Hand-over after the visit to a teaching-kit brand that sells to schools and online

They want a four-wheel robot car with a WiFi camera, for coding lessons from age ten. Pupils drive it from a phone and then program it. Volume is 6,000 a year. It sells at about 99 euros, so it may cost us 45 euros at the factory door.

What it must do:
- Drive at 0.25 m/s or more on hard floors, climb a 1:12 school ramp and pass 6 mm mat edges.
- Turn right round inside a 350 mm circle between desks.
- Notice a dark line, and a table edge before the wheels reach it.
- Send 640 x 480 live video over 2.4 GHz WiFi. Without the car moving, the view must swing 80° to each side and from 10° below level to 90° up. Aim and focus can also be set by hand.
- Run for a 45-minute lesson.

What it must fit:
- Their 7.4 V, 2,200 mAh pack: 68 x 37 x 19 mm, about 100 g, on a 5.5 x 2.1 mm plug.
- Uno-format controllers, 68.6 x 53.3 mm with 2.54 mm headers, because the lessons are written for them.
- Spare wheels the schools already hold, for a 5.4 mm shaft with flats 3.7 mm apart.
- Pupils' own add-ons, on M3 screws.

It ships assembled, in a space of 290 x 180 x 180 mm, and weighs under 1 kg. Their returns are mostly parcels dropped from about 0.8 m and motors burnt out in class. A teacher should be able to change a motor with a screwdriver and no soldering.

The maker is a small plastics moulder with its own circuit-board line. Its presses take parts up to about 100 mm, and assembly is by hand with screwdrivers and an arbor press.

**Design reasoning**

**Turning in 350 mm**

The turning circle decides the layout. A steered front axle at 30° of lock, on a wheelbase near 112 mm, turns about a point 112 / tan 30° = 194 mm from the car's centre line. Its circle is over 500 mm. So the car steers by skidding, with one side run against the other.

Two driven wheels would be cheaper, but they can't pivot this car. The rear pair would push with a lever of half the track, 66.5 mm. The idle front pair would resist sideways at the full wheelbase, 112 mm. With equal grip on all wheels they lose on any floor, so all four wheels are driven.

I budget 850 g, or 2.1 N per wheel. At a friction of 0.8, a 33.5 mm tyre can ask for at most 0.8 x 2.1 x 0.0335 = 0.056 N m before it slips. A size 130 motor behind 48:1 gives 0.08 N m at stall and 0.03 N m continuously, at 88 rpm. The wheels therefore slip before the motors stall, which is kind to motors in class. A pivot takes 0.056 x 56 / 87 = 0.036 N m from each wheel, and half the ratio would stall at 0.04, with almost nothing in hand. A 120:1 box would crawl at 0.12 m/s. With 48:1 the speed is 1.47 rev/s x 0.21 m = 0.31 m/s. The ramp needs 0.7 N plus about 0.3 N of rolling drag, and four wheels give 4 x 0.03 / 0.0335 = 3.6 N.

The reduction is 8:24, 15:30, 15:30 and 9:36 at module 0.5, in a two-part ABS case. The gears are moulded in PA6 and acetal, and the three middle ones turn on steel pins. The last gear carries the wheel's shaft in one piece. The wheel hangs 27.7 mm from the box's middle and the two plain bearings are 18.2 mm apart, so the outer one carries 2.1 x (27.7 + 9.1) / 18.2 = 4.2 N. In a skid, 1.7 N sideways at the floor adds 1.7 x 33.5 / 18.2 = 3.1 N. On 6.4 x 2.2 mm that makes 0.5 MPa, and a moulded bore will do. Two tapping screws close the case. A clear TPU strap hooks over it and holds the motor.

The motors point toward the middle of the car. Each reaches 53.3 mm from its axle, so the 112 mm wheelbase leaves 5 mm between the shaft ends.

**A chassis too long for the press**

The chassis has to be about 250 mm long, and the presses stop at 100 mm. A bolted set of mouldings would need several tools. The board line can rout the whole plate from 1.6 mm FR4 with no mould, which also serves the price. Eight T-shaped tabs come from the same laminate. They drop through slots, their heads rest on the deck, and each gearmotor is bolted between two of them with M3 x 25 screws. With loose nuts the lower one would have nothing to stop it turning, and would need a spanner. So both screws of a motor run into one steel plate, 2.5 mm thick, whose tongue stands in a deck slot.

The deck is 152 x 248 mm and narrows to 103 mm beside the wheels, 2 mm clear of each tyre. Sixteen spare M3 holes are left for the pupils.

The pack could hang below the deck, where 49 mm is free between the motor screws' tips. There it would cover the motors' steel plates and need a cage, so it lies on top, on foam tape under the controller. Pack and tape are 19.8 mm high and the controller's pins reach 1 mm below its board. Columns of 20 mm are too short, so I use 25 mm. The pack slides in from the rear.

**Seeing the edge first**

Two bought M18 infrared switches look down through the nose, 51.5 mm ahead of the front axle. At 0.31 m/s that gives 0.17 s of warning. They stand 58 mm apart, inside the track, so an edge met at more than about 45° can still take a wheel first. Short-range infrared sensors made for a floor 7 to 10 mm away, or 6 mm further where a mat ends, must replace the switches, with four more beyond the wheels, as far out as the tyres, to catch slanting edges and edges met in reverse. They need a slightly wider deck and more controller inputs.

Their tips are 9.9 mm above the floor, and in a hard landing they hit it. Taking the nose as a strip held at the tabs, 68 mm behind the sensors, the stress is 3 x 22,000 x 1.6 x 9.9 / (2 x 68²) = about 113 MPa. FR4 bears some 300 MPa. The deck's openings raise the figure, so this needs a drop test.

**A head that looks without moving the car**

Two 9 g servos move the camera. Setting the pan servo into the deck would save height, but its window would take 12 to 23 mm out of the 40 mm bridge between the sensor holes. Instead it stands shaft down on a moulded base, clamped between two nylon yoke halves, and turns with them. The tilt servo is screwed under a platform that swings between the yoke's arms.

Tilted right back, the 20 g camera is 53 mm out: 0.02 x 9.81 x 0.053 = 0.010 N m. The rest of the tilting group adds about 0.002. The servo runs at 0.036 N m and stalls at 0.147. The pan servo lifts nothing on a level floor, but its own output bearing carries the whole head.

For aiming by hand, the camera stands on an 8.4 mm ball, pressed up by a rubber pad. The stem is glass-filled nylon. A 5 N knock on the camera's middle bends its 4 mm neck at 5 x 26.8 / 6.3 = 21 MPa, and it bears about 100 MPa. The camera shells are ABS, with plated trim. The lens turns in its M12 x 0.5 thread.

**Making it**

At 6,000 a year the small plastic pieces are worth moulds. The rims need two slides for the tyre's well, and the solid rubber tyres stretch on. The pad and the foam are die cut. Servos, motors, sensors, camera module, columns, screws and the motors' steel plates are bought. The three circuit boards come from the board line.

**Current and leads**

The L298N bridge drops about 1.8 V, which brings 7.4 V down to 5.6 V for 6 V motors. Four stalled motors draw 3.2 A, behind a 5 A fuse. The 5 V converter gives 3 A. Two stalled servos, the radio and the camera take about 2.1 A.

Each motor's two wires rise through a 22 mm hole in the deck to screw terminals, so nothing is soldered in the chassis. The servo leads have loops of slack behind the head. The antenna's whip stands outside the camera's sweep.

**Order of work**

Gearmotors are built first, then columns and tabs go on the deck and the motors between the tabs. Controller, shield, battery and WiFi board follow, then sensors, head, leads and wheels. To change a motor, the teacher pulls the wheel off, undoes two M3 screws and two terminals, and lowers the box. The steel plate comes away with the last screw. It goes back with its tongue in the slot, held up by a finger. Both screws are started before either is tightened, because the tongue's play lets the lower thread stray by about 0.7 mm.

**Check against the brief**

- Size: met. 159 x 255 x 160 mm in a space of 290 x 180 x 180 mm, and under 285 mm long with the camera folded right forward.
- Mass: met at 850 g, against 1 kg.
- Speed: met, 0.31 m/s where 0.25 m/s is asked.
- Ramp: met, as it needs 1 N of the 3.6 N. The sensors clear its foot by about 2 mm even when set at 7 mm. A ramp of 7° would catch them at that setting.
- Mat edges: met, but thinly. The sensors pass over a 6 mm edge with 3.9 mm to spare, or only 1 mm when set at 7 mm. Climbing 6 mm briefly takes 2.1 x 0.0335 x 0.57 = 0.04 N m per wheel, half of stall.
- Turning circle: met, about 315 mm about the car's middle with the camera tilted right back and panned 90°, or 330 mm with its ball leaned too. Pivots exceed the motors' continuous torque, so they must be short; how short is to be worked out with the motor fuses.
- Line and edge: missed. Switches of this type are rated for targets from about 30 mm away, and here the floor is 7 to 10 mm away. A slanting edge can also take a wheel first. The new sensors are to be tested on school floors and driving off mats.
- View: met. Pan is 90° each way. With the ball in its middle setting the lens goes from 11° below level, only 1° more than asked, to 109° up. The software must hold the tilt servo to this range, as there is no moulded stop.
- Video: the camera gives 640 x 480; the live stream is to be tested.
- Phone and programming: not shown. The software for both has still to be proved on the car.
- Aim and focus by hand: focus is met, as the lens turns in its thread. Aim isn't shown yet: the ball's grip must hold 0.02 x 9.81 x 0.0305 = 0.006 N m, and is to be tested.
- Lesson: to be tested. Over 45 minutes the pack allows 2.2 / 0.75 = 2.9 A on average, and four stalled motors alone take 3.2 A.
- Pack, controller, spare wheels and add-ons: met. The pack has 4 mm free above it and its plug a 5.5 x 2.1 mm socket, the board is 68.6 x 53.3 mm with 2.54 mm headers, the shaft is 5.4 mm with flats 3.7 mm apart, and sixteen M3 holes are spare.
- Motor change: met. A screwdriver is the only tool, as the deck's slot keeps the threaded plate from turning, and nothing is soldered.
- Motors burnt out in class: missed. The 5 A fuse can't notice one motor stalled at 0.8 A.
- Parcel drop: to be tested.
- Cost: not costed. A priced parts list, with moulds and labour, must show the 45 euros. The routed deck and tabs, four identical gearmotors and bought servos serve it.

Some weak spots stay open. At the sensors' top setting the panning yoke passes one lamp by only about 0.15 mm, so 7 mm is the better setting, and the new sensors must leave the yoke more room. The yoke's nose stands 7 mm ahead of the deck and meets a wall first, so the deck needs a bumper that reaches past it. A fresh pack puts 6.6 V on 6 V motors, so the controller must cap their duty at about 90%.

Two more are graver. With all motors stalled the bridge sheds at least 1.8 x 3.2 = 5.8 W from a bare tab and will get hot. It needs a heat sink, its size still to be worked out, under a vented cover that keeps fingers off. A wheel held fast stalls its motor at 0.8 A, which the 5 A fuse can't notice, so a motor can still be burnt out. Each motor needs its own resettable fuse and terminal on the shield, with a rating worked out to carry a pivot and open at a stall.

**Open points**

The model that follows has none of these changes yet.
- Holding up its release: the floor sensors, the bridge's heat sink and cover, the motor fuses with their terminals, the bumper, the software with its duty cap and tilt limits, the costing, and the tests named above.

design.py (build123d, millimetres) builds the pieces and their assembly, and ends with product, the parts list, where each made piece names the folder of its shop programs. Its other words: bodies: what moves as one, the first standing still; joins: how the copies of a body hold; joints: a tree, each at 0 in the pose drawn; couples: gears, screws, belts and cables; rolls: how it runs on the floor; cables: drawn only; order: each copy with the way it comes from, and how far; show: about six seconds of the product at work; along: threaded on before the wire is fixed; yearly: how many are made in a year; spec: the ratings, loads, sizes and flows of such a product; drives: what moves each axis; tools: tool points with their payload. Part 1 of 3:

FILE: design.py
"""Four-wheel WiFi camera robot car. x is the car's left, -y forward, z up."""
import functools
import math

from build123d import *


DRAFT = 1
PIN_DRAFT = 0.5
SHUT_OFF = 3                        # the lean of faces along which a mould's halves shut on each other
LAMINATE = 1.6
PITCH = 2.54
M3_CLEAR = 3.2
PILOT_2 = 1.6                       # for a 2 mm tapping screw
PLAY, PRESS = 0.15, 0.09            # across a moulded slip or running fit, and a push fit
KNURL_D, KNURL_BITE = 2.12, 0.2     # on the 2 mm shafts
BEAD = 0.24                         # rings that keep the end caps on
LEAD_IN = 0.3

# Wheels: z is the axle, 0 at the rim's inner edge
WHEELBASE = 112
TYRE_R, WHEEL_W, WHEEL_X = 33.5, 26, 53.5
RIM_R, BEAD_R, WELL_R, FLANGE_T = 26, 24.9, 23.7, 1.5
SPOKES, SPOKE_BACK, SPOKE_TIP_W = 5, 16, 6.6
HUB_R, HUB_OUT = 4.3, 4
TREAD_PITCHES, TREAD_DEPTH, TREAD_DRAFT, TREAD_HALF, RIB_HALF, CROWN_DROP = 24, 0.65, 20, 9.9, 3.4, 0.6
SHAFT_D, SHAFT_FLATS = 5.4, 3.7     # the TT gearmotor's wheel shaft
SOCKET_GRIP, SOCKET_L = 0.03, 8     # the hub goes on and off that shaft with about 70 N
TYRE_STRETCH = 0.8                  # on the tyre's radius

# Gearmotor: z is the output axis, x points to the motor
BOX_X = 38.8
BOX_FRONT, BOX_BACK, BOX_HALF_H, BOX_HALF_W, BOX_WALL = -11.2, 25.8, 11.2, 9.3, 1.2
COLLAR_END, COLLAR_HALF_W = 36.8, 8.7
MOUNT_X, MOUNT_PITCH = 20.4, 17.5
CASE_SCREW_X, CASE_SCREW_Y, CASE_SCREW_Z = 22.7, 4.7, 7.5
PEG_X, PEG_Y, PEG_D = -8.2, 8.2, 1.5
LUG_X, LUG_L, LUG_W = 31.5, 3, 4
MOTOR_X, MOTOR_D, MOTOR_FLATS, CAN_L, MOTOR_L = 25.7, 20, 15, 20, 25
MOTOR_NOSE_D, ARMATURE_D, TERMINAL_Y, TERMINAL_Z = 6, 12.6, 7.6, -9.3
JOURNAL_D, JOURNAL_END, SHAFT_END = 6.4, 10.7, 18.3
OUTPUT_PIN_D, OUTPUT_PIN_L, IDLER_PIN_D, IDLER_PIN_L = 2, 24, 1.5, 20
PIN_KNURL, IDLER_PRESS, IDLER_BOSS_END, BORE_FLOOR = (7.5, 11.5), 0.02, 11.3, 1.3
CROWN_BACK, CROWN_ROOT, CROWN_TIP, CROWN_R = -4.1, -2.8, -1.75, (5.6, 6.7)
SECOND_BACK, SECOND_FACE, THIRD_BACK, THIRD_FACE, OUTPUT_BACK, GEAR_TOP = -6.5, -4.3, 3, 5, 5.3, 7.9
IDLER_FLOAT, OUTPUT_FLOAT, MOTOR_PLAY = 0.03, 0.1, 0.05   # to each thrust boss, and across the motor's seat
WELL_D, WELL_DEPTH, WELL_X, INNER_WELL_X = 2.2, 0.5, 5.4, 2.6   # the gate's scar lies sunk in a well
MODULE, BACKLASH = 0.5, 0.06
PINION_TEETH, CROWN_TEETH, SMALL_TEETH, LARGE_TEETH, LAST_TEETH, OUTPUT_TEETH = 8, 24, 15, 30, 9, 36   # 48:1
PINION_SHIFT, SMALL_SHIFT, LAST_SHIFT = 0.4, 0.2, 0.4
IDLER_X = MODULE * (SMALL_TEETH + LARGE_TEETH) / 2
PINION_X, PINION_L, PINION_NOSE = 16.2, 4, 1
STRAP_T, STRAP_W, STRAP_STRETCH = 1, 13, 0.4

# Deck
DECK_Z = TYRE_R + BOX_HALF_H
DECK_TOP = DECK_Z + LAMINATE
DECK_HALF_W, WAIST_HALF_W, FENDER_Y = 76, 51.5, 93
STEP_FRONT, STEP_REAR = -19.5, 16.5
NOSE = [(0, -126), (43, -123), (70, -109.5), (DECK_HALF_W, -FENDER_Y)]
TAIL = [(0, 122), (43, 118), (70, 106.5), (DECK_HALF_W, FENDER_Y)]
CROSS_X, CROSS_ARM, CROSS_SPAN = 24, 5.5, 15
CROSSES = [(-56.5, 24), (59, 18)]   # y and length
WIRE_HOLE_D = 22
SPARE_HOLES = [(66, 6.5), (58, 0.5), (66, -4.5), (37.5, -77), (46.5, -77), (57.5, -112), (60, 102), (32.5, 105)]
SPARE_SLOTS = [(49, -116.5, 20), (18.5, -78, 90)]
TAB_W, TAB_HEAD_W, TAB_HEAD_H, TAB_BELOW = 8, 12.4, 3.6, 13   # the head clears a column at any turn of its hexagon
TAB_Y = WHEELBASE / 2 - MOUNT_X
TAB_IN_X, TAB_OUT_X = BOX_X - BOX_HALF_W - LAMINATE, BOX_X + BOX_HALF_W
MOTOR_PLATE_T, MOTOR_PLATE_W, TONGUE_W = 2.5, 5.5, 2.5   # steel, with the threads for a motor's two screws

# Infrared sensors, M18 x 1
SENSOR_X, SENSOR_Y, SENSOR_Z = 29, -107.5, 9.9
SENSOR_D, SENSOR_L, SENSOR_END, SENSOR_PLAIN = 18, 48.2, 2.4, 2.2
GLAND_OFF, GLAND_H = 4.4, 7.5
SENSOR_NUT_D, SENSOR_NUT_H = 23.5, 6.2

# 9 g servo: z is the shaft, 0 at the case's bottom, x points along the case
SERVO_L, SERVO_W, SERVO_H, SERVO_SHORT = 23, 12, 23.2, 5.9
FLANGE_Z, FLANGE_H, FLANGE_L, FLANGE_HOLES = 16, 2.4, 32.2, 28
SERVO_BOSS_Z, SPLINE_END, SPLINE_D, SPLINE_TEETH = 26, 29, 4.8, 20
SERVO_MID = SERVO_L / 2 - SERVO_SHORT
COVER_SCREWS = [(SERVO_MID + x, y) for x in (-9.8, 9.8) for y in (-4.3, 4.3)]
HORN_T, HORN_H, HORN_WEB, HORN_HUB_R, HORN_TIP_R = 1.8, 3.6, 1, 3.6, 2.2
CROSS_LONG, CROSS_SHORT, CROSS_SCREW, HORN_SCREW_L = 14.5, 6.5, 7.5, 4.5
ARM_HORN_L, ARM_HORN_SCREW, ARM_HORN_DOWN = 14, 11.5, 360 / SPLINE_TEETH

# Pan and tilt head
PAN_Y = -104
BASE_W, BASE_L, BASE_H, BASE_WALL, BASE_HOLES = 33, 37, 3, 1.5, (26, 30)
RING_D, RING_H, SUNK_HEAD_D = 22, 6.5, 5.6
PAN_SERVO_Z = BASE_H + HORN_WEB + SPLINE_END      # heights of the yoke count from the deck's top
YOKE_HALF_W, YOKE_FRONT, YOKE_REAR, YOKE_LOW, YOKE_HIGH = 11, -23.5, 12.4, 13, 21.8
ARM_IN, ARM_OUT, ARM_FOOT, ARM_ROOT = 15.5, 17.5, 25, 19
YOKE_SCREWS, YOKE_SCREW_Z, YOKE_SCREW_X, YOKE_WALL = (-20.3, 9.3), 19.8, 7.5, 1.7
PAN_SEAT = (SERVO_SHORT - SERVO_L - PLAY, SERVO_SHORT + PLAY)
NOSE_TAB_L, NOSE_TAB_HALF_W, NOSE_TAB_Z, NOSE_HOLE_Y = 5.5, 7.3, (16.8, 19.2), YOKE_FRONT - 2.8
TILT_Y, TILT_Z, TILT_UP = 15.5, 45.4, 12
TILT_LOWEST, TILT_TRAVEL = -17, 120   # from level
TILT_SERVO_X = ARM_OUT - HORN_WEB - SPLINE_END
PIVOT_D, PIVOT_L, EAR_X, EAR_T, EAR_R = 4, 1.8, -15.7, 2.7, 4.8
PLATE_Z, PLATE_T, PLATE_HALF_W, PLATE_FRONT, PLATE_REAR = 6.1, 1.6, 18, -23.3, 12.7
PRONG_X, PRONG_T, PRONG_Y, PRONG_L, PRONG_TOP = 16, 1.3, -12, 12, 17.2
HOOK_Z, HOOK_L, HOOK_OUT, HOOK_RAMP = 14.9, 5, 0.65, 0.4
FOOT_HALF_W, FOOT_TOP, FOOT_WALL, FOOT_LIP_Z, FOOT_LIP_R = 20.5, 19.3, 1.8, 2.5, 2.2
FOOT_LIP_Y, FOOT_BROW_Y, FOOT_TAIL, FOOT_BLEND = -28.8, -25.2, (6.5, 15.1), 0.6
PANEL, PANEL_SEAM = [(-11.6, -1), (11.6, -1), (10, 11.4, 2), (-10, 11.4, 2)], 1.4
KNUCKLE_Y, KNUCKLE_Z, KNUCKLE_R, KNUCKLE_W = 9.5, 8.8, 3.9, 4
BALL_Y, BALL_Z, BALL_D, NECK_D = -12, 21.8, 8.4, 4
DOME_R, DOME_TOP, DOME_SLOT_W = 8.8, 24.2, 4.4
RETAINER_Z, RETAINER_T, RETAINER_SCREW_X = 10.7, 1.6, 6.6
PAD_Z, PAD_T, PAD_D = 15.6, 3, 7.6

# Camera: z is the lens axis, y up, origin in the barrel's middle
CAMERA_UP, STEM_L = 6, 30.5
BARREL_H, BARREL_D, BARREL_END_R, BARREL_WALL = 31.5, 24, 10.5, 1.5
BARREL_RISE = BARREL_H / 2 - BARREL_END_R
FLANK_R = ((BARREL_D / 2) ** 2 + BARREL_RISE ** 2 - BARREL_END_R ** 2) / (BARREL_D - 2 * BARREL_END_R)
SHELL_HALF_L, BARREL_HALF_L, SPIGOT_L, CAP_WALL = 23, 29.6, 3, 1.3
INSERT_IN, INSERT_T, INSERT_PEG_Y = 3.2, 1.2, 6
NECK_COLLAR_D, NECK_COLLAR_Y, STEM_HEAD_Y, STEM_HEAD_D, STEM_HEAD_H, COLLAR_BLEND = 9, -20.5, -17.8, 6.2, 2, 1.2
BEZEL_A, BEZEL_B, BEZEL_BAND, BEZEL_SINK, BEZEL_T = 16, 14.2, 11, 0.5, 1
BEZEL_PEGS, BEZEL_PEG_Z, TRIM_PEG_D = [(-11, 0), (11, 0)], 8.6, 2.4
LAMP_AT, MIC_AT, MIC_HOLE_AT, MIC_LEGS = (13.5, -8), (18, 7), (20.2, 7), 1.9
CAMERA_SCREWS = [(-18, -1), (18, -1)]
CAMERA_PEGS, CAMERA_PEG_D, CAMERA_PEG_L = [(-9.5, -9), (9.5, 9)], 2, 4   # from behind the bezel, through the board into the rear shell
CAMERA_BOARD, CAMERA_BOARD_T, CAMERA_BOARD_Z = (42, 24), 1.2, -2.6
CAMERA_SCREW_Z, HOLDER_EAR_Y = -4.2, 9
GROMMET_X, GROMMET_LEAN, GROMMET_D, GROMMET_Z = 8, 25, 6, (-2, 2.9)   # low on the back, so that at full tilt the lead passes over its own plug
TAIL_SOCKET_AT, TAIL_PLUG = (-9, 2), (5, 2.8)           # JST SH, four ways
LENS_D, LENS_BACK, LENS_FRONT, GLASS_D, HOLDER_FRONT = 12, 3.5, 17.2, 7, 8.5   # M12 x 0.5 board lens
FOCUS_D, FOCUS_BACK, FOCUS_FRONT = 16.6, 13.3, 17.6

# Controller and shield, in the frame of the Uno R3 outline, which lies turned half round on the deck
UNO_AT, UNO_COLUMN = (39.5, 80.7), 25
UNO_OUTLINE = [(0, 0), (66.04, 0), (66.04, 2.54), (68.58, 5.08), (68.58, 37.85), (66.04, 40.39), (66.04, 51.82), (64.52, 53.34), (0, 53.34)]
UNO_HOLES = [(13.97, 2.54), (66.04, 7.62), (66.04, 35.56), (15.24, 50.8)]
UNO_ROWS = {"J1": (10, 18.8, 50.8), "J2": (8, 45.72, 50.8), "J3": (8, 27.94, 2.54), "J4": (6, 50.8, 2.54)}   # ways, first pin
SOCKET_H, HEADER_H, HEADER_PIN, HEADER_STEP, PLUG_H = 8.5, 2.5, 6, 3.7, 12
STACK_GAP = 0.3                     # the shield stands clear of the controller's USB socket
SHIELD_OUTLINE = [(-1, -0.5), (70.5, -0.5), (70.5, 53.5), (-1, 53.5)]
UNO_Z = DECK_TOP + UNO_COLUMN
SHIELD_Z = UNO_Z + LAMINATE + SOCKET_H + STACK_GAP + HEADER_H
# WiFi board, about its middle
WIFI_Y, WIFI_COLUMN, WIFI_SIZE = -2, 20, (53, 52)
WIFI_HOLES = [(x, y) for x in (-23, 23) for y in (-22.5, 22.5)]
WIFI_Z = DECK_TOP + WIFI_COLUMN
RADIO_W, RADIO_ENDS, RADIO_T, RADIO_COAX = 18, (-11.7, 19.3), 0.8, (5.5, 11.2)   # ESP32-S2-WROVER-I, about its lands
COAX_X, COAX_Z, COAX_TAIL = 0.475, 1.6, 3.5   # U.FL socket and plug
ANTENNA_REACH, ANTENNA_TURN, ELBOW_Z, WHIP_L = 19, -15, 10.5, 39   # the whip stands outside the camera's sweep
# The large parts of the boards: kind, first pin, turn
SHIELD_PARTS = {"U1": ("bridge", 38.2, 27, 180), "J5": ("jack", 12.5, 6.7, 0), "J6": ("usb", 11.5, 27.5, -90), "J7": ("terminal", 64.6, 32.5, 90),
                "SW1": ("switch", 17.9, 10.4, 0), **{f"J{8 + k}": ("header", 62.5, 7 + HEADER_STEP * k, 0) for k in range(4)}}
WIFI_PARTS = {"J1": ("usb", -5.5, -12.5, 0), "J2": ("micro", -23.6, -11, -90), "J3": ("sma", 20, -10, 0), "A1": ("radio", -2, 12.5, -90),
              "J4": ("jumpers", -15, -5, 0), "J7": ("coax", 20, -3, 90)}
LEGS = {   # x, y and hole of each leg, from the first pin
    "bridge": [(PITCH / 2 * k, 2 * PITCH * (k % 2), 1) for k in range(15)],
    "jack": [(0, 0, 1), (-6, 0, 1), (-3, -4.7, 1)],
    "usb": [(0, 0, 0.95), (2.5, 0, 0.95), (4.5, 0, 0.95), (7, 0, 0.95), (-3.07, -2.71, 2.3), (10.07, -2.71, 2.3)],
    "terminal": [(3.5 * k, 0, 1.2) for k in range(4)],
    "switch": [(2.5 * k, y, 0.9) for k in range(3) for y in (0, -6)],
    "header": [(PITCH * k, 0, 1) for k in range(3)],
    "jumpers": [(x, y, 1) for x in (0, PITCH) for y in (0, -PITCH)],
    "sma": [(0, 0, 1.5), *[(x, y, 1.7) for x in (-PITCH, PITCH) for y in (-PITCH, PITCH)]],
    "micro": [(-2.5, 1.46, 0.85), (2.5, 1.46, 0.85)],
    "radio": [],
    "coax": [],
}
# Battery of two 18650 cells, under the controller
BATTERY_Y, BATTERY_L, CELL_D, BATTERY_PAD = 61, 68, 18.8, (30, 50, 1)
# Cables
WIRE_D, SENSOR_LEAD_D, CAMERA_LEAD_D, CAMERA_TAIL_D, LINK_LEAD_D, BATTERY_LEAD_D, COAX_D = 1.2, 4, 3, 1.2, 3, 1.7, 1.13
TIE_AT, TIE_D, TIE_W = (-37, -22, 54), 9.4, 3.6
LABEL_L, LABEL_FLAG = 11, 12

UP = (Align.CENTER, Align.CENTER, Align.MIN)
CUT = Mode.SUBTRACT


# ---------------------------------------------------------------- features that many pieces share
def boss(spots, d, z0, z1, draft=PIN_DRAFT, mode=Mode.ADD, plane=Plane.XY):
    """Round bosses or holes, d across at z0 and narrowing toward z1."""
    with BuildSketch(plane.offset(z0)) as sketch:
        with Locations(*spots):
            Circle(d / 2)
    extrude(sketch.sketch, amount=z1 - z0, dir=plane.z_dir, taper=draft, mode=mode)


def lead_in(spots, d, z, into, size=LEAD_IN, plane=Plane.XY):
    """A chamfer on the mouth, at z, of holes that run on in the sense of into."""
    boss(spots, d + 2 * size, z, z + math.copysign(size, into), 45, CUT, plane)


def pad(xs, ys, z0, z1, draft=0.0, r=0.0, mode=Mode.ADD, plane=Plane.XY):
    """A rectangular pad or pocket between the limits xs and ys at z0, narrowing toward z1."""
    ends = []
    for z, less in ((z0, 0), (z1, abs(z1 - z0) * math.tan(math.radians(draft)))):
        with BuildSketch(plane.offset(z)) as sketch:
            with Locations((sum(xs) / 2, sum(ys) / 2)):
                sides = abs(xs[1] - xs[0]) - 2 * less, abs(ys[1] - ys[0]) - 2 * less
                RectangleRounded(*sides, r - less) if r else Rectangle(*sides)
        ends.append(sketch.sketch)
    loft(ends, ruled=True, mode=mode) if draft else extrude(ends[0], amount=z1 - z0, dir=plane.z_dir, mode=mode)


def outline(points, plane=Plane.XY):
    """A closed sketch through corners; a corner (x, y, r) is rounded."""
    area = sum(a[0] * b[1] - b[0] * a[1] for a, b in zip(points, [*points[1:], points[0]]))
    with BuildSketch(plane) as sketch:
        Polygon(*[p[:2] for p in (points if area > 0 else points[::-1])], align=None)
        for x, y, r in (p for p in points if len(p) == 3):
            fillet(sketch.vertices().sort_by_distance((x, y, 0))[0], r)
    return sketch.sketch


def turned(points, mode=Mode.ADD):
    """A profile of (radius, z), revolved about z."""
    revolve(outline(points, Plane.XZ), Axis.Z, mode=mode)


def two_flats(d, flats, plane):
    with BuildSketch(plane) as sketch:
        Circle(d / 2)
        Rectangle(d + 1, flats, mode=Mode.INTERSECT)
    return sketch.sketch


def polar(r, degrees):
    return r * math.cos(math.radians(degrees)), r * math.sin(math.radians(degrees))


def both(half):
    return -half, half


def serrated(d, depth, teeth, plane):
    return outline([polar(d / 2 - depth * (k % 2), 180 * k / teeth) for k in range(2 * teeth)], plane)


def knurl(z0, z1, plane=Plane.XY):
    """A straight knurl, raised on a 2 mm shaft."""
    extrude(serrated(KNURL_D, 0.15, 16, plane.offset(z0)), amount=z1 - z0)


def spur(teeth, shift, z, turn=0.0):
    """Involute teeth of 20 degrees, the first on +x."""
    pitch_r, pressure = MODULE * teeth / 2, math.radians(20)
    base_r, root_r = pitch_r * math.cos(pressure), pitch_r - MODULE * (1.25 - shift)
    tip_r = pitch_r + MODULE * (shift + (1 if teeth > 12 else 0.85))   # small pinions are topped
    involute = lambda a: math.tan(a) - a
    half = lambda r: math.degrees((math.pi / 2 + 2 * shift * math.tan(pressure) - BACKLASH / MODULE) / teeth
                                  + involute(pressure) - involute(math.acos(min(base_r / r, 1))))
    radii = (root_r, (max(root_r, base_r) + tip_r) / 2, tip_r)
    flank = lambda k, side: [polar(r, turn + 360 * k / teeth + side * half(r)) for r in radii]
    edges = []
    for k in range(teeth):
        rising, falling = flank(k, -1), flank(k, 1)
        edges += [Edge.make_three_point_arc(*rising), Edge.make_line(rising[2], falling[2]),
                  Edge.make_three_point_arc(*falling[::-1]), Edge.make_line(falling[0], flank(k + 1, -1)[0])]
    return Face(Wire(edges)).moved(Location((0, 0, z)))


# ---------------------------------------------------------------- wheels
def rim_bore():
    """The inside of the rim's barrel, from its inner edge to its outer lip."""
    return [(24.4, 0), (23.4, 3.8), (22.3, 4.8), (22.1, 14), (21.2, 15), (21.1, SPOKE_BACK), (21.2, 17), (22.2, 17.8), (22.3, 21.6), (23.4, 22.3), (23.6, 24.6), (24.4, WHEEL_W)]


def make_rim():
    tip_r, valley_r, face_z, tip_z = 23.4, 10.3, 24.4, 23.5
    cup_r, cup_floor_r, cup_z, cap_d, cap_z = 8.9, 6.8, 19.5, 9.6, 21.8
    seat = [(RIM_R - 0.4, 0), (RIM_R, 0.4), (RIM_R, FLANGE_T - 0.1), (BEAD_R, FLANGE_T), (BEAD_R, 4.6), (WELL_R, 5.8)]
    tip_angle = math.degrees(math.asin(SPOKE_TIP_W / 2 / tip_r))
    step = 360 / SPOKES
    star = [p for k in range(SPOKES) for p in (polar(tip_r, step * k - tip_angle), polar(tip_r, step * k + tip_angle), (*polar(valley_r, step * (k + 0.5)), 2.5))]
    with BuildPart() as rim:
        extrude(outline(star, Plane.XY.offset(SPOKE_BACK)), amount=face_z - SPOKE_BACK + 1, taper=DRAFT)
        turned([(0, SPOKE_BACK), (23, SPOKE_BACK), (23, 18.4), (21.6, 19), (20.4, tip_z, 1), (12, face_z, 30), (0, face_z)], Mode.INTERSECT)
        turned([(0, cup_z), (cup_floor_r, cup_z, 0.8), (cup_r - 0.5, face_z - 0.5), (cup_r + 0.6, face_z + 0.1), (0, face_z + 0.1)], CUT)
        turned([(0, cup_z - 1), (cap_d / 2, cup_z - 1), (cap_d / 2 - 0.2, cap_z, 0.6), (0, cap_z)])
        with Locations((0, 0, cup_z)), PolarLocations(5.7, 4, 45):
            Cone(0.65, 0.4, 0.9, align=UP)
        with Locations((0, 0, face_z - 0.7)), PolarLocations(14, SPOKES):
            Cone(0.3, 0.9, 1, align=UP, mode=CUT)
        with BuildSketch(Plane.XY.offset(SPOKE_BACK)):   # the spokes are hollow behind
            with PolarLocations(0, SPOKES):
                Polygon((9.8, -4), (19.2, -2.3), (19.2, 2.3), (9.8, 4), align=None)
        extrude(amount=5.6, taper=DRAFT, mode=CUT)
        boss([(0, 0)], 2 * cup_floor_r + 1, SPOKE_BACK, cup_z - 1.5, mode=CUT)
        boss([(0, 0)], 2 * HUB_R + 0.3, cup_z - 1, -HUB_OUT)
        turned(seat + [(r, WHEEL_W - z) for r, z in seat[::-1]] + rim_bore()[::-1])
        # the plain double-D socket of a TT wheel; its mouth stops on the shaft's journal
        socket, tight = Plane.XY.offset(-HUB_OUT), (SHAFT_D - SOCKET_GRIP, SHAFT_FLATS - SOCKET_GRIP)
        extrude(two_flats(*tight, socket), amount=SOCKET_L, mode=CUT)
        extrude(two_flats(*tight, socket.offset(SOCKET_L)), amount=16, taper=PIN_DRAFT, mode=CUT)
        extrude(two_flats(SHAFT_D + 0.6, SHAFT_FLATS + 0.6, socket), amount=0.8, taper=30, mode=CUT)
    return rim.part


def tyre_section(depth, inside):
    """The tyre's outside less depth, closed by the corners inside (radius, distance from the middle)."""
    with BuildSketch(Plane.XZ.shift_origin((0, 0, WHEEL_W / 2))) as section:
        with BuildLine():
            crown = ThreePointArc((TYRE_R - CROWN_DROP - depth, -TREAD_HALF), (TYRE_R - depth, 0), (TYRE_R - CROWN_DROP - depth, TREAD_HALF))
            for side in (1, -1):
                shoulder = TangentArc(crown @ (side > 0), (29.4, side * (WHEEL_W / 2 - depth)), tangent=side * (crown % (side > 0)))
                Polyline(shoulder @ 1, *[(r, side * h) for r, h in inside])
        make_face()
    return section.sketch


def tread_grooves():
    """One pitch of the tread: on each side a step of the middle line, a bar, a horseshoe and three shoulder notches."""
    bar = [(-3.75, RIB_HALF), (-2.65, RIB_HALF), (-2.05, TREAD_HALF), (-3.15, TREAD_HALF)]
    horseshoe = [(-1.1, TREAD_HALF), (-1.5, 4.9), (2.9, 4.9), (3.4, TREAD_HALF), (2.3, TREAD_HALF), (1.9, 6), (-0.4, 6), (0, TREAD_HALF)]
    step = [(-3, RIB_HALF), (-3, 0.1), (1.2, 0.1), (1.2, 1.1), (-2, 1.1), (-2, RIB_HALF)]
    notch = [(29.8, -1.3), (29.8, -0.3), (31.8, 0.7), (34, 0.3), (34, -0.7), (32, -0.3)]
    with BuildPart() as grooves:
        for side in (1, -1):
            with BuildSketch(Plane.XY.offset(WHEEL_W / 2 + side * (TREAD_HALF + 0.4))) as notches:
                with PolarLocations(0, 3, angular_range=360 / TREAD_PITCHES):
                    add(outline([(r, side * u) for r, u in notch]))
            extrude(notches.sketch, amount=4, dir=(0, 0, side))
        revolve(tyre_section(TREAD_DEPTH, [(20, 12), (20, 0)]), Axis.Z, mode=CUT)
        for side in (1, -1):
            for shapes, above, slope in (((step,), 0.1, 0), ((bar, horseshoe), 0.3, 0.08)):
                lane = Plane((TYRE_R + above, 0, WHEEL_W / 2), x_dir=(0, side, 0), z_dir=(1, 0, side * slope))
                for shape in shapes:
                    extrude(outline(shape, lane), amount=-TREAD_DEPTH - 0.1, dir=lane.z_dir, taper=TREAD_DRAFT)
    return grooves.part


def make_tyre():
    seat = WHEEL_W / 2 - FLANGE_T
    bead = [(RIM_R + 0.9, WHEEL_W / 2), (RIM_R + 0.05, WHEEL_W / 2 - 0.4), (RIM_R + 0.05, seat), (BEAD_R - TYRE_STRETCH, seat - 0.05), (BEAD_R - TYRE_STRETCH - 0.1, 0)]
    grooves = tread_grooves()
    with BuildPart() as tyre:
        revolve(tyre_section(0, bead), Axis.Z)
        for z in (WHEEL_W / 2 - RIB_HALF, WHEEL_W / 2 + RIB_HALF):
            turned([(TYRE_R - 1, z - 0.3), (TYRE_R + 1, z - 0.6), (TYRE_R + 1, z + 0.6), (TYRE_R - 1, z + 0.3)], CUT)
        with PolarLocations(0, TREAD_PITCHES):
            add(grooves, mode=CUT)
    return tyre.part


# ---------------------------------------------------------------- gearmotor
MOUNT_HOLES = [(MOUNT_X, y) for y in both(MOUNT_PITCH / 2)]
CASE_SCREWS = [(CASE_SCREW_X, y) for y in both(CASE_SCREW_Y)]
CASE_PEGS = [(PEG_X, y) for y in both(PEG_Y)]
BEARING_END = JOURNAL_END - 0.5


def case_void():
    """The gear room of one case half, less its bosses, and the motor's pocket."""
    inner_h, inner_w = BOX_HALF_H - BOX_WALL, BOX_HALF_W - BOX_WALL
    with BuildPart() as pocket:
        extrude(two_flats(MOTOR_D + 0.2, MOTOR_FLATS + MOTOR_PLAY, Plane.YZ.offset(MOTOR_X - 1)), amount=14)
        pad((MOTOR_X - 0.15, 45), both(15), 0, 9, DRAFT, mode=Mode.INTERSECT)
    with BuildPart() as void:
        pad((BOX_FRONT + BOX_WALL, MOTOR_X - 1.35), both(inner_h), 0, inner_w, PIN_DRAFT, r=2.8)
        fillet(void.faces().sort_by(Axis.Z)[-1].edges(), BOX_WALL / 2)
        boss(CASE_PEGS, 4.2, inner_w + 0.1, -0.1, mode=CUT)
        boss(MOUNT_HOLES, 5.6, inner_w + 0.1, -0.1, mode=CUT)
        boss(CASE_SCREWS, 6.2, inner_w + 0.1, -0.1, mode=CUT)
        for side in (1, -1):
            pad((MOUNT_X, MOTOR_X), (side * CASE_SCREW_Y, side * BOX_HALF_H), 0, inner_w, mode=CUT)
        # thrust bosses: the crown wheel backs on to one, which holds it in mesh
        boss([(IDLER_X, 0)], 3.6, inner_w + 0.1, GEAR_TOP + IDLER_FLOAT, mode=CUT)
        boss([(0, 0)], JOURNAL_D + 2.2, inner_w + 0.1, GEAR_TOP + OUTPUT_FLOAT, mode=CUT)
        boss([(0, 0)], MOTOR_NOSE_D + MOTOR_PLAY, MOTOR_X - 1.8, MOTOR_X + 1, 0, plane=Plane.YZ)
        add(pocket.part)
    return void.part


@functools.cache
def case_half():
    with BuildPart() as collar:
        extrude(two_flats(2 * BOX_HALF_H, 2 * COLLAR_HALF_W, Plane.YZ.offset(BOX_BACK - 1)), amount=14)
        pad((20, COLLAR_END), both(15), 0, 10, SHUT_OFF, mode=Mode.INTERSECT)
    void = case_void()
    with BuildPart() as half:
        extrude(outline([(BOX_FRONT, -BOX_HALF_H, 4), (BOX_BACK, -BOX_HALF_H), (BOX_BACK, BOX_HALF_H), (BOX_FRONT, BOX_HALF_H, 4)]), amount=BOX_HALF_W, taper=PIN_DRAFT)
        fillet(half.faces().sort_by(Axis.Z)[-1].edges(), 0.5)
        add(collar.part)
        pad((BOX_FRONT - 5, BOX_FRONT + 1), both(2.7), 0, 1.3, DRAFT, r=1)
        boss([(BOX_FRONT - 2.5, 0)], 2.8, 0, 2, mode=CUT)
        pad((LUG_X - LUG_L / 2, LUG_X + LUG_L / 2), both(LUG_W / 2), COLLAR_HALF_W - 0.2, COLLAR_HALF_W + 1.6, DRAFT)
        chamfer(half.faces().sort_by(Axis.Z)[-1].edges().sort_by(Axis.X)[-1], 1)
        boss([(IDLER_X, 0)], 4, BOX_HALF_W - 0.2, IDLER_BOSS_END, DRAFT)
        boss([(0, 0)], JOURNAL_D + 2.6, BOX_HALF_W - 0.2, BEARING_END, DRAFT)
        add(void, mode=CUT)
        boss([(0, 0)], JOURNAL_D + 0.2, 0, BEARING_END, 0, CUT)
        lead_in([(0, 0)], JOURNAL_D + 0.2, GEAR_TOP + OUTPUT_FLOAT, 1)
        boss(MOUNT_HOLES, M3_CLEAR + 0.1, 0, BOX_HALF_W, mode=CUT)
    return half.part


def make_gearbox_lid():
    with BuildPart() as lid:
        add(case_half())
        boss(CASE_SCREWS, 2.3, 0, BOX_HALF_W, mode=CUT)
        boss(CASE_SCREWS, 4.1, BOX_HALF_W, CASE_SCREW_Z, mode=CUT)
        boss(CASE_PEGS, PEG_D, 0, -1.8, DRAFT)
        chamfer([e for f in lid.faces().group_by(Axis.Z)[0] for e in f.edges()], LEAD_IN)
        boss([(IDLER_X, 0)], IDLER_PIN_D + 0.04, 0, IDLER_PIN_L / 2 + 0.3, 0, CUT)
        lead_in([(IDLER_X, 0)], IDLER_PIN_D + 0.04, GEAR_TOP + IDLER_FLOAT, 1, 0.4)
    return lid.part


def make_gearbox_base():
    with BuildPart() as base:
        add(case_half())
        boss(CASE_SCREWS, PILOT_2 + 0.05, 0, 7.5, mode=CUT)
        boss(CASE_PEGS, PEG_D + PLAY, 0, 6, mode=CUT)
        lead_in(CASE_PEGS, PEG_D + PLAY, 0, 1)
        boss([(IDLER_X, 0)], IDLER_PIN_D - IDLER_PRESS, 0, IDLER_PIN_L / 2, 0, CUT)   # the pin is pressed to this floor, and stands upright
        lead_in([(IDLER_X, 0)], IDLER_PIN_D - IDLER_PRESS, GEAR_TOP + IDLER_FLOAT, 1)
    return base.part


def make_motor_strap():
    inner, back, start = COLLAR_HALF_W + 0.05, MOTOR_X + MOTOR_L - STRAP_STRETCH, LUG_X - LUG_L / 2 - 2.5
    with BuildPart() as strap:
        side = [(start, inner), (COLLAR_END + 0.5, inner), (back, inner - 0.5, 1.2)]
        outer = [(back + STRAP_T, inner - 0.5 + STRAP_T, 2.2), (COLLAR_END + 0.5, inner + STRAP_T), (start, inner + STRAP_T + 0.1)]
        flip = lambda points: [(p[0], -p[1], *p[2:]) for p in points[::-1]]
        extrude(outline(side + flip(side) + flip(outer) + outer, Plane.XZ), amount=STRAP_W, both=True)
        extrude(outline([(start, -4.5, 2), (back + 2, -STRAP_W / 2), (back + 2, STRAP_W / 2), (start, 4.5, 2)]), amount=12, both=True, mode=Mode.INTERSECT)
        pad((LUG_X - LUG_L / 2 - 0.03, LUG_X + LUG_L / 2 + 0.3), both(LUG_W / 2 + 0.2), -12, 12, mode=CUT)
        boss([(0, 0)], 10.2, back - 1, back + 2, 0, CUT, Plane.YZ)
    return strap.part


def make_motor_can():
    with BuildPart() as can:
        extrude(two_flats(MOTOR_D, MOTOR_FLATS, Plane.YZ), amount=CAN_L)
        fillet(can.faces().sort_by(Axis.X)[0].edges(), 0.8)
        boss([(0, 0)], MOTOR_NOSE_D, -1.6, 0, 0, plane=Plane.YZ)
        boss([(0, 0)], ARMATURE_D + 0.6, 0.8, CAN_L, 0, CUT, Plane.YZ)
        boss([(0, 0)], 2.06, -2, CAN_L, 0, CUT, Plane.YZ)
    return can.part


def make_motor_cap():
    with BuildPart() as cap:
        extrude(two_flats(MOTOR_D, MOTOR_FLATS, Plane.YZ.offset(CAN_L)), amount=MOTOR_L - CAN_L)
        fillet(cap.faces().sort_by(Axis.X)[-1].edges(), 0.8)
        boss([(0, 0)], 10, MOTOR_L, MOTOR_L + 2, 0, plane=Plane.YZ)
        for y in both(TERMINAL_Y):
            pad((CAN_L + 1.5, CAN_L + 3.5), (y - 0.25, y + 0.25), TERMINAL_Z, -5)
        boss([(0, 0)], 2.06, CAN_L, MOTOR_L + 2, 0, CUT, Plane.YZ)
    return cap.part


def make_motor_rotor():
    """Shaft, three-pole armature and commutator."""
    with BuildPart() as rotor:
        with BuildSketch(Plane.YZ.offset(3.5)):
            Circle(ARMATURE_D / 2)
            with PolarLocations(ARMATURE_D / 2, 3):
                Rectangle(7, 1.6, mode=CUT)
        extrude(amount=10)
        boss([(0, 0)], 3.6, 1, CAN_L - 0.2, 0, plane=Plane.YZ)
        boss([(0, 0)], 2, -9.5, MOTOR_L + 2.6, 0, plane=Plane.YZ)
        chamfer([e for end in (0, -1) for e in rotor.faces().sort_by(Axis.X)[end].edges()], 0.2)
        knurl(PINION_X - MOTOR_X + 0.5, PINION_X - MOTOR_X + PINION_L, Plane.YZ)
    return rotor.part


def make_motor_pinion():
    """Its bore is blind, and it is pressed on until the shaft meets the floor."""
    with BuildPart() as pinion:
        extrude(spur(PINION_TEETH, PINION_SHIFT, 0), amount=PINION_L)
        boss([(0, 0)], 3, 0, -PINION_NOSE, DRAFT)
        boss([(0, 0)], KNURL_D - KNURL_BITE, 0, PINION_L, 0, CUT)
        lead_in([(0, 0)], KNURL_D - KNURL_BITE, PINION_L, -1)
    return pinion.part


def make_crown_gear():
    with BuildPart() as tooth:
        extrude(outline([(-0.5, CROWN_ROOT), (0.5, CROWN_ROOT), (0.12, CROWN_TIP), (-0.12, CROWN_TIP)], Plane.YZ.offset(CROWN_R[0])), amount=CROWN_R[1] - CROWN_R[0] - 0.05)
    with BuildPart() as crown:
        extrude(spur(SMALL_TEETH, SMALL_SHIFT, -GEAR_TOP), amount=GEAR_TOP + CROWN_BACK)
        boss([(0, 0)], 2 * CROWN_R[1], CROWN_BACK, CROWN_ROOT, 0)
        boss([(0, 0)], 4, CROWN_ROOT, THIRD_BACK - 0.15, DRAFT)
        with PolarLocations(0, CROWN_TEETH, 180 / CROWN_TEETH):
            add(tooth.part)
        boss([(0, 0)], IDLER_PIN_D + PLAY, -GEAR_TOP, THIRD_BACK, 0, CUT)
        lead_in([(0, 0)], IDLER_PIN_D + PLAY, -GEAR_TOP, 1)
    return crown.part


def gate_well(x, back):
    boss([(x, 0)], WELL_D, back, back + WELL_DEPTH, 15, CUT)


def make_second_gear():
    collar_z = -2.4
    with BuildPart() as gear:
        extrude(spur(LARGE_TEETH, -SMALL_SHIFT, SECOND_BACK), amount=SECOND_FACE - SECOND_BACK)
        boss([(0, 0)], MODULE * (SMALL_TEETH + 2 + 2 * SMALL_SHIFT) + 0.1, SECOND_FACE, collar_z)
        extrude(spur(SMALL_TEETH, SMALL_SHIFT, collar_z), amount=OUTPUT_BACK - 0.15 - collar_z)
        boss([(0, 0)], OUTPUT_PIN_D + PLAY, SECOND_BACK, OUTPUT_BACK, 0, CUT)
        lead_in([(0, 0)], OUTPUT_PIN_D + PLAY, SECOND_BACK, 1)
        gate_well(WELL_X, SECOND_BACK)
    return gear.part


def make_third_gear():
    with BuildPart() as gear:
        extrude(spur(LARGE_TEETH, -SMALL_SHIFT, THIRD_BACK, 180 / LARGE_TEETH), amount=THIRD_FACE - THIRD_BACK)
        extrude(spur(LAST_TEETH, LAST_SHIFT, THIRD_FACE), amount=GEAR_TOP - THIRD_FACE)
        boss([(0, 0)], IDLER_PIN_D + PLAY, THIRD_BACK, GEAR_TOP, 0, CUT)
        lead_in([(0, 0)], IDLER_PIN_D + PLAY, THIRD_BACK, 1)
        gate_well(INNER_WELL_X, THIRD_BACK)
    return gear.part


def wheel_shaft(back):
    """Journal and flats. The output pin is pressed to the floor of a blind bore, so its length sets the second gear's end float."""
    boss([(0, 0)], JOURNAL_D, GEAR_TOP, JOURNAL_END, 0)
    extrude(two_flats(SHAFT_D, SHAFT_FLATS, Plane.XY.offset(JOURNAL_END)), amount=SHAFT_END - JOURNAL_END - 0.5)
    extrude(two_flats(SHAFT_D, SHAFT_FLATS, Plane.XY.offset(SHAFT_END - 0.5)), amount=0.5, taper=25)
    boss([(0, 0)], KNURL_D - KNURL_BITE, back, OUTPUT_PIN_L / 2, 0, CUT)
    lead_in([(0, 0)], KNURL_D - KNURL_BITE, back, 1)
    boss([(0, 0)], 1.9, SHAFT_END, OUTPUT_PIN_L / 2 + BORE_FLOOR, mode=CUT)


def make_output_gear():
    with BuildPart() as gear:
        extrude(spur(OUTPUT_TEETH, -LAST_SHIFT, OUTPUT_BACK), amount=GEAR_TOP - OUTPUT_BACK)
        wheel_shaft(OUTPUT_BACK)
        gate_well(WELL_X, OUTPUT_BACK)
    return gear.part


STUB_BACK = -SECOND_BACK + 0.15


def make_shaft_stub():
    with BuildPart() as stub:
        boss([(0, 0)], 8.4, STUB_BACK, GEAR_TOP, 0)
        wheel_shaft(STUB_BACK)
        gate_well(INNER_WELL_X, STUB_BACK)
    return stub.part


def make_output_pin():
    with BuildPart() as pin:
        add(make_dowel(OUTPUT_PIN_D, OUTPUT_PIN_L).moved(Pos(0, 0, -OUTPUT_PIN_L / 2)))
        for side in (1, -1):
            knurl(*[side * z for z in PIN_KNURL])
    return pin.part


# ---------------------------------------------------------------- deck
def on_uno(u, v):
    return UNO_AT[0] - u, UNO_AT[1] - v


UNO_COLUMNS = [on_uno(*hole) for hole in UNO_HOLES]
WIFI_COLUMNS = [(x, y + WIFI_Y) for x, y in WIFI_HOLES]
BASE_SCREWS = [(x, y) for x in both(BASE_HOLES[0] / 2) for y in both(BASE_HOLES[1] / 2)]


def make_deck():
    slot = TAB_W / 2 + 0.15
    with BuildPart() as deck:
        with BuildSketch() as plan:
            with BuildLine():
                for middle, shoulder, corner, tip in (NOSE, TAIL):
                    front = ThreePointArc((-shoulder[0], shoulder[1]), middle, shoulder)
                    for side in (1, -1):
                        start = (side * shoulder[0], shoulder[1])
                        flank = TangentArc(start, (side * corner[0], corner[1]), tangent=side * (front % (side > 0)))
                        TangentArc(flank @ 1, (side * tip[0], tip[1]), tangent=flank % 1)
                for side in (1, -1):
                    Line((side * DECK_HALF_W, -FENDER_Y), (side * DECK_HALF_W, FENDER_Y))
            make_face()
            for side in (1, -1):
                for way, step in ((-1, STEP_FRONT), (1, STEP_REAR)):
                    y = way * TAB_Y
                    arch = [(90, step), (WAIST_HALF_W, step, 1), (WAIST_HALF_W, y - way * slot), (TAB_OUT_X - 0.6, y - way * slot, 0.5), (TAB_OUT_X - 0.6, y + way * slot, 0.5),
                            (WAIST_HALF_W, y + way * slot), (WAIST_HALF_W, way * FENDER_Y, 1), (90, way * FENDER_Y)]
                    add(outline([(side * p[0], *p[1:]) for p in arch]), mode=CUT)
                    with Locations((side * (TAB_IN_X + LAMINATE / 2), y)):   # the inner tab
                        RectangleRounded(LAMINATE + 1, 2 * slot, 0.5, mode=CUT)
                    with Locations((side * (TAB_IN_X - 1.3), y)):   # the motor plate's tongue stands in it, and keeps the plate from turning
                        RectangleRounded(3.6, 2.8, 0.5, mode=CUT)
                for y, length in CROSSES:
                    a, b, c = CROSS_ARM / 2, CROSS_SPAN / 2, length / 2
                    quarter = [(b, a, 0.5), (a, a), (a, c, 0.5)]
                    half = quarter + [(-p[0], *p[1:]) for p in quarter[::-1]]
                    add(outline([(side * CROSS_X + k * p[0], y + k * p[1], *p[2:]) for k in (1, -1) for p in half]), mode=CUT)
                for x, y, turn in SPARE_SLOTS:
                    with Locations((side * x, y)):
                        SlotOverall(9, 2.5, rotation=side * turn, mode=CUT)
            fillet([v for v in plan.vertices() if abs(v.X) > DECK_HALF_W - 0.01], 1)
            for x, y, d in deck_holes():
                with Locations((x, y)):
                    Circle(d / 2, mode=CUT)
        extrude(amount=LAMINATE)
    return deck.part


def deck_holes():
    screws = UNO_COLUMNS + WIFI_COLUMNS + [(x, y + PAN_Y) for x, y in BASE_SCREWS] + [(side * x, y) for x, y in SPARE_HOLES for side in (1, -1)]
    return [(x, y, M3_CLEAR) for x, y in screws] + [(x, SENSOR_Y, SENSOR_D + 0.2) for x in both(SENSOR_X)] + [(0, WIFI_Y, WIRE_HOLE_D), (0, PAN_Y, 6)]


TAB_HOLES = [(0, y) for y in both(MOUNT_PITCH / 2)]


def make_motor_tab():
    """y is up from the axle; the head lies on the deck."""
    neck = BOX_HALF_H + LAMINATE
    relief = [(TAB_W / 2, neck + 0.7, 0.5), (TAB_W / 2 + 1.2, neck + 0.7, 0.5), (TAB_W / 2 + 1.2, neck)]   # for the router
    side = [(TAB_W / 2, -TAB_BELOW, 1.5), *relief, (TAB_HEAD_W / 2, neck), (TAB_HEAD_W / 2, neck + TAB_HEAD_H, 0.8)]
    with BuildPart() as tab:
        extrude(outline(side + [(-p[0], *p[1:]) for p in side[::-1]]), amount=LAMINATE)
        boss(TAB_HOLES, M3_CLEAR, 0, LAMINATE, 0, CUT)
    return tab.part


def make_motor_plate():
    """y is up from the axle; the tongue stands in the deck's slot."""
    shoulder, top = BOX_HALF_H - 0.3, BOX_HALF_H + LAMINATE - 0.2
    side = [(MOTOR_PLATE_W / 2, 1 - TAB_BELOW, 1), (MOTOR_PLATE_W / 2, shoulder), (TONGUE_W / 2, shoulder), (TONGUE_W / 2, top)]
    with BuildPart() as plate:
        extrude(outline(side + [(-p[0], *p[1:]) for p in side[::-1]]), amount=MOTOR_PLATE_T)
        boss(TAB_HOLES, 3, 0, MOTOR_PLATE_T, 0, CUT)
    return plate.part


def make_battery_pad():
    with BuildPart() as foam:
        pad(both(BATTERY_PAD[0] / 2), both(BATTERY_PAD[1] / 2), 0, BATTERY_PAD[2], r=3)
    return foam.part


# ---------------------------------------------------------------- pan and tilt head
SERVO_HOLES = [(SERVO_MID + x, 0) for x in both(FLANGE_HOLES / 2)]
CROSS_SCREWS = [(x, 0) for x in both(CROSS_SCREW)]

def make_servo_case():
    ends, sides = (-SERVO_SHORT, SERVO_L - SERVO_SHORT), both(SERVO_W / 2)
    with BuildPart() as case:
        pad(ends, sides, 0, SERVO_H, r=0.8)
        fillet(case.faces().sort_by(Axis.Z)[0].edges(), 0.4)
        with BuildPart(mode=CUT):   # seam of the bottom cover
            pad((ends[0] - 1, ends[1] + 1), both(SERVO_W), 3.8, 4.1)
            pad((ends[0] + 0.2, ends[1] - 0.2), both(SERVO_W / 2 - 0.2), 3.8, 4.1, r=0.6, mode=CUT)
        pad((SERVO_MID - FLANGE_L / 2, SERVO_MID + FLANGE_L / 2), sides, FLANGE_Z, FLANGE_Z + FLANGE_H, r=0.8)
        boss([(0, 0)], SERVO_W - 0.4, SERVO_H, SERVO_BOSS_Z, 0)
        boss([(5.9, 0)], 5.4, SERVO_H, SERVO_BOSS_Z, 0)
        boss(SERVO_HOLES, 2.1, FLANGE_Z, SERVO_H, 0, CUT)
        for y in sides:   # label recesses
            pad((ends[0] + 2.5, ends[1] - 2.5), (y - 0.15, y + 0.15), 5.5, 14.5, mode=CUT)
        pad((ends[1] - 0.2, ends[1] + 1), both(3.2), 5.5, 14.5, mode=CUT)
        boss(COVER_SCREWS, 2.2, 0, 0.8, 0, CUT)
        pad((ends[0] - 1, ends[0] + 1.5), both(2.1), 1.6, 3.2, mode=CUT)   # the lead leaves here
        boss([(0, 0)], SPLINE_D + 0.1, SERVO_H - 2, SERVO_BOSS_Z, 0, CUT)
    return case.part


def make_cover_screw():
    """The head of a screw in the servo's bottom cover."""
    with BuildPart() as head:
        turned([(0, 0), (1, 0), (1, 0.9, 0.5), (0, 0.9)])
        for long, short in ((0.6, 0.13), (0.13, 0.6)):
            pad(both(long), both(short), 0.5, 0.9, mode=CUT)
    return head.part


def make_servo_output():
    with BuildPart() as output:
        boss([(0, 0)], SPLINE_D, SERVO_H - 1.9, SERVO_BOSS_Z + 0.2, 0)
        extrude(serrated(SPLINE_D, 0.25, SPLINE_TEETH, Plane.XY.offset(SERVO_BOSS_Z + 0.2)), amount=SPLINE_END - SERVO_BOSS_Z - 0.2)
        boss([(0, 0)], 2, SPLINE_END - 5, SPLINE_END, 0, CUT)
    return output.part


def horn_arm(length, turn, grow=0.0, plane=Plane.XY):
    lean = math.degrees(math.acos((HORN_HUB_R - HORN_TIP_R) / length))
    with BuildSketch(plane) as sketch:
        Circle(HORN_HUB_R + grow)
        with Locations(polar(length, turn)):
            Circle(HORN_TIP_R + grow)
        hub = [polar(HORN_HUB_R + grow, turn + a) for a in both(lean)]
        tip = [Vector(polar(length, turn)) + Vector(polar(HORN_TIP_R + grow, turn + a)) for a in both(lean)]
        Polygon(hub[0], tip[0], tip[1], hub[1], align=None)
    return sketch.sketch


def horn_hub():
    """The socket for the 4.8 mm, 20-tooth servo spline."""
    boss([(0, 0)], 2 * HORN_HUB_R - 0.2, HORN_T, HORN_H)
    extrude(serrated(SPLINE_D + 0.04, 0.25, SPLINE_TEETH, Plane.XY.offset(HORN_WEB)), amount=HORN_H, mode=CUT)
    boss([(0, 0)], SPLINE_D + 0.3, HORN_H, HORN_H - 0.3, 45, CUT)
    boss([(0, 0)], 2.2, 0, HORN_H, 0, CUT)


def make_cross_horn():
    with BuildPart() as horn:
        for turn in (0, 180):
            extrude(horn_arm(CROSS_LONG, turn), amount=HORN_T)
        pad(both(1.9), both(CROSS_SHORT + 1.9), 0, HORN_T, r=1.8)
        horn_hub()
        boss([(side * x, 0) for x in (10, 12.25, CROSS_LONG) for side in (1, -1)] + [(0, y) for y in both(CROSS_SHORT)], 1.1, 0, HORN_T, 0, CUT)
        boss(CROSS_SCREWS, 1.6, 0, HORN_T, 0, CUT)
    return horn.part


def make_arm_horn():
    with BuildPart() as horn:
        extrude(horn_arm(ARM_HORN_L, 0), amount=HORN_T)
        horn_hub()
        boss([(x, 0) for x in (6.3, 8.7, ARM_HORN_L + 0.3)], 1.1, 0, HORN_T, 0, CUT)
        boss([(ARM_HORN_SCREW, 0)], 1.6, 0, HORN_T, 0, CUT)
    return horn.part


def make_head_base():
    under = BASE_H - BASE_WALL
    with BuildPart() as ring:
        boss([(0, 0)], RING_D, BASE_H, BASE_H + RING_H, DRAFT)
        boss([(0, 0)], RING_D - 2.6, BASE_H + RING_H, BASE_H, mode=CUT)
        pad(both(RING_D), both(2.9), BASE_H + RING_H, BASE_H, DRAFT, mode=CUT)   # notches that key the horn
    with BuildPart() as base:
        pad(both(BASE_W / 2), both(BASE_L / 2), 0, BASE_H, DRAFT, r=3)
        with BuildSketch():   # hollow underneath
            Rectangle(BASE_W - 2 * BASE_WALL, BASE_L - 2 * BASE_WALL)
            with Locations(*BASE_SCREWS):
                Circle(3.2, mode=CUT)
            with Locations(*CROSS_SCREWS):
                Circle(2, mode=CUT)
        extrude(amount=under, mode=CUT)
        add(ring.part)
        boss(BASE_SCREWS, M3_CLEAR + 0.1, 0, BASE_H, 0, CUT)
        boss([(0, 0)], 5.5, 0, BASE_H, mode=CUT)
        lead_in(BASE_SCREWS, M3_CLEAR, BASE_H, -1, (SUNK_HEAD_D - M3_CLEAR) / 2)
        boss(CROSS_SCREWS, 1.2, 0, BASE_H, 0, CUT)
    return base.part


def across(x, side=1):
    """The plane of (y, z) at x, on the left (1) or the right (-1)."""
    return Plane.YZ.offset(side * x)


YOKE_SCREW_SPOTS = [(y, YOKE_SCREW_Z) for y in YOKE_SCREWS]
TILT_AT = (TILT_Y, TILT_Z)


def yoke_flare(side):
    """The arm's section as (x, z): it leans out from the box, then stands upright."""
    root = [(YOKE_HALF_W - 2.6, YOKE_HIGH - 0.3), (YOKE_HALF_W - 0.5, YOKE_HIGH - 1.2)]
    return [(side * x, z) for x, z in (*root, (ARM_OUT, ARM_FOOT - 0.7), (ARM_OUT, 55), (ARM_IN, 55), (ARM_IN, ARM_FOOT + 0.2))]


def yoke_half(side, arm):
    """Box, nose tab and arm of one half; the origin is on the pan axis, on the deck."""
    flange_ends = [-SERVO_MID + y for y in both(FLANGE_L / 2 + PLAY)]
    flange = PAN_SERVO_Z - FLANGE_Z - FLANGE_H - PLAY / 2, PAN_SERVO_Z - FLANGE_Z + PLAY / 2
    lean = YOKE_HALF_W * math.tan(math.radians(PIN_DRAFT))
    box = lambda less: [(YOKE_FRONT + less, YOKE_LOW + less, 0.6), (YOKE_REAR - less, YOKE_LOW + less, 2),
                        (YOKE_REAR - less, YOKE_HIGH - lean + less), (YOKE_FRONT + less, YOKE_HIGH - lean + less)]
    with BuildPart() as wing:
        extrude(outline(yoke_flare(side), Plane.XZ), amount=40, both=True)
        extrude(outline(arm, across(0)), amount=side * (ARM_OUT + 1), mode=Mode.INTERSECT)
    with BuildPart() as half:
        loft([outline(box(0), across(0)), outline(box(lean), across(YOKE_HALF_W, side))], ruled=True)
        pad((YOKE_FRONT - NOSE_TAB_L, YOKE_FRONT + 1), NOSE_TAB_Z, 0, side * NOSE_TAB_HALF_W, PIN_DRAFT, plane=Plane.YZ)
        boss([(0, NOSE_HOLE_Y)], 2, YOKE_LOW, YOKE_HIGH, 0, CUT)
        add(wing.part)
        boss(YOKE_SCREW_SPOTS, 5.5, side * (YOKE_HALF_W - 0.5), 0, plane=Plane.YZ)
        pad(PAN_SEAT, (0, 60), 0, side * (SERVO_W + PLAY) / 2, PIN_DRAFT, mode=CUT, plane=Plane.YZ)
        pad(flange_ends, flange, 0, side * (SERVO_W / 2 + 0.3), PIN_DRAFT, mode=CUT, plane=Plane.YZ)
        pad(PAN_SEAT, (flange[0], YOKE_HIGH - YOKE_WALL), 0, side * (YOKE_HALF_W - YOKE_WALL), PIN_DRAFT, mode=CUT, plane=Plane.YZ)
    return half.part


def make_left_yoke():
    arm = [(YOKE_FRONT, ARM_ROOT), (YOKE_FRONT + 1, ARM_FOOT), (-2.5, TILT_Z, 2), (TILT_Y, TILT_Z + 4.6), (TILT_Y, TILT_Z - 4.6), (9, TILT_Z - 7.5, 1), (9, ARM_ROOT)]
    screw = tuple(Vector(TILT_AT) + Vector(polar(ARM_HORN_SCREW, 180 + ARM_HORN_DOWN)))[:2]
    half = yoke_half(1, arm)
    axis = Plane.YZ.shift_origin((0, *TILT_AT))
    with BuildPart() as yoke:
        add(half)
        extrude(horn_arm(ARM_HORN_L, 180 + ARM_HORN_DOWN, 1.5, axis.offset(ARM_IN - 1.4)), amount=ARM_OUT - ARM_IN + 1.4)
        extrude(horn_arm(ARM_HORN_L, 180 + ARM_HORN_DOWN, 0.08, axis.offset(ARM_OUT - HORN_T)), amount=HORN_T, mode=CUT)
        boss([TILT_AT], 2 * HORN_HUB_R + 0.1, 0, ARM_OUT, 0, CUT, Plane.YZ)
        boss([screw], 4, ARM_IN, ARM_IN - 4.2, plane=Plane.YZ)
        boss([screw], 1.2, 0, ARM_OUT, 0, CUT, Plane.YZ)
        boss(YOKE_SCREW_SPOTS, PILOT_2 + 0.05, 0, YOKE_SCREW_X - 1.2, mode=CUT, plane=Plane.YZ)
        boss(YOKE_SCREW_SPOTS, 4.15, ARM_OUT, YOKE_SCREW_X, mode=CUT, plane=Plane.YZ)
    return yoke.part


LOBE_OUT, LOBE_IN = EAR_X + 0.2, TILT_SERVO_X - 0.3


def make_right_yoke():
    peak = (5.6, TILT_Z + 1.2)
    arm = [(YOKE_FRONT, ARM_ROOT), (YOKE_FRONT + 1, ARM_FOOT), (*peak, 1.2), (8.5, TILT_Z - 5), (8.5, ARM_ROOT)]
    half = yoke_half(-1, arm)
    with BuildPart() as yoke:
        add(half)
        lobe = [(-2, TILT_Z - 7), peak, (TILT_Y, TILT_Z + 4.2), (TILT_Y, TILT_Z - 4.2), (8.5, TILT_Z - 10.5), (3, TILT_Z - 10.5)]
        extrude(outline(lobe, across(LOBE_OUT)), amount=LOBE_IN - LOBE_OUT)
        boss([TILT_AT], 8.6, LOBE_OUT, LOBE_IN, 0, plane=Plane.YZ)
        boss([TILT_AT], PIVOT_D - 0.1, LOBE_OUT, EAR_X - PIVOT_L, 0, plane=Plane.YZ)
        chamfer(yoke.faces().sort_by_distance((EAR_X - PIVOT_L, *TILT_AT))[0].edges(), LEAD_IN)
        boss(YOKE_SCREW_SPOTS, 2.2, 0, -YOKE_HALF_W, mode=CUT, plane=Plane.YZ)
        boss(YOKE_SCREW_SPOTS, 4.15, -ARM_OUT, -YOKE_SCREW_X, mode=CUT, plane=Plane.YZ)
    return yoke.part


POST_X = (TILT_SERVO_X + FLANGE_Z - 4.2, TILT_SERVO_X + FLANGE_Z)
POST_HOLES = [(-x, 0) for x, _ in SERVO_HOLES]
PLATE_TOP = PLATE_Z + PLATE_T


def hook_windows():
    """Under each hook the plate is open, and the mould's core reaches up through it, tapering to the hook's length"""
    lean = math.tan(math.radians(SHUT_OFF))
    half = HOOK_L / 2 + (HOOK_Z + HOOK_RAMP - PLATE_Z) * lean
    return [((side * (PRONG_X - 1.5), side * (PRONG_X + PLATE_T * lean)), (PRONG_Y - half, PRONG_Y + half)) for side in (1, -1)]
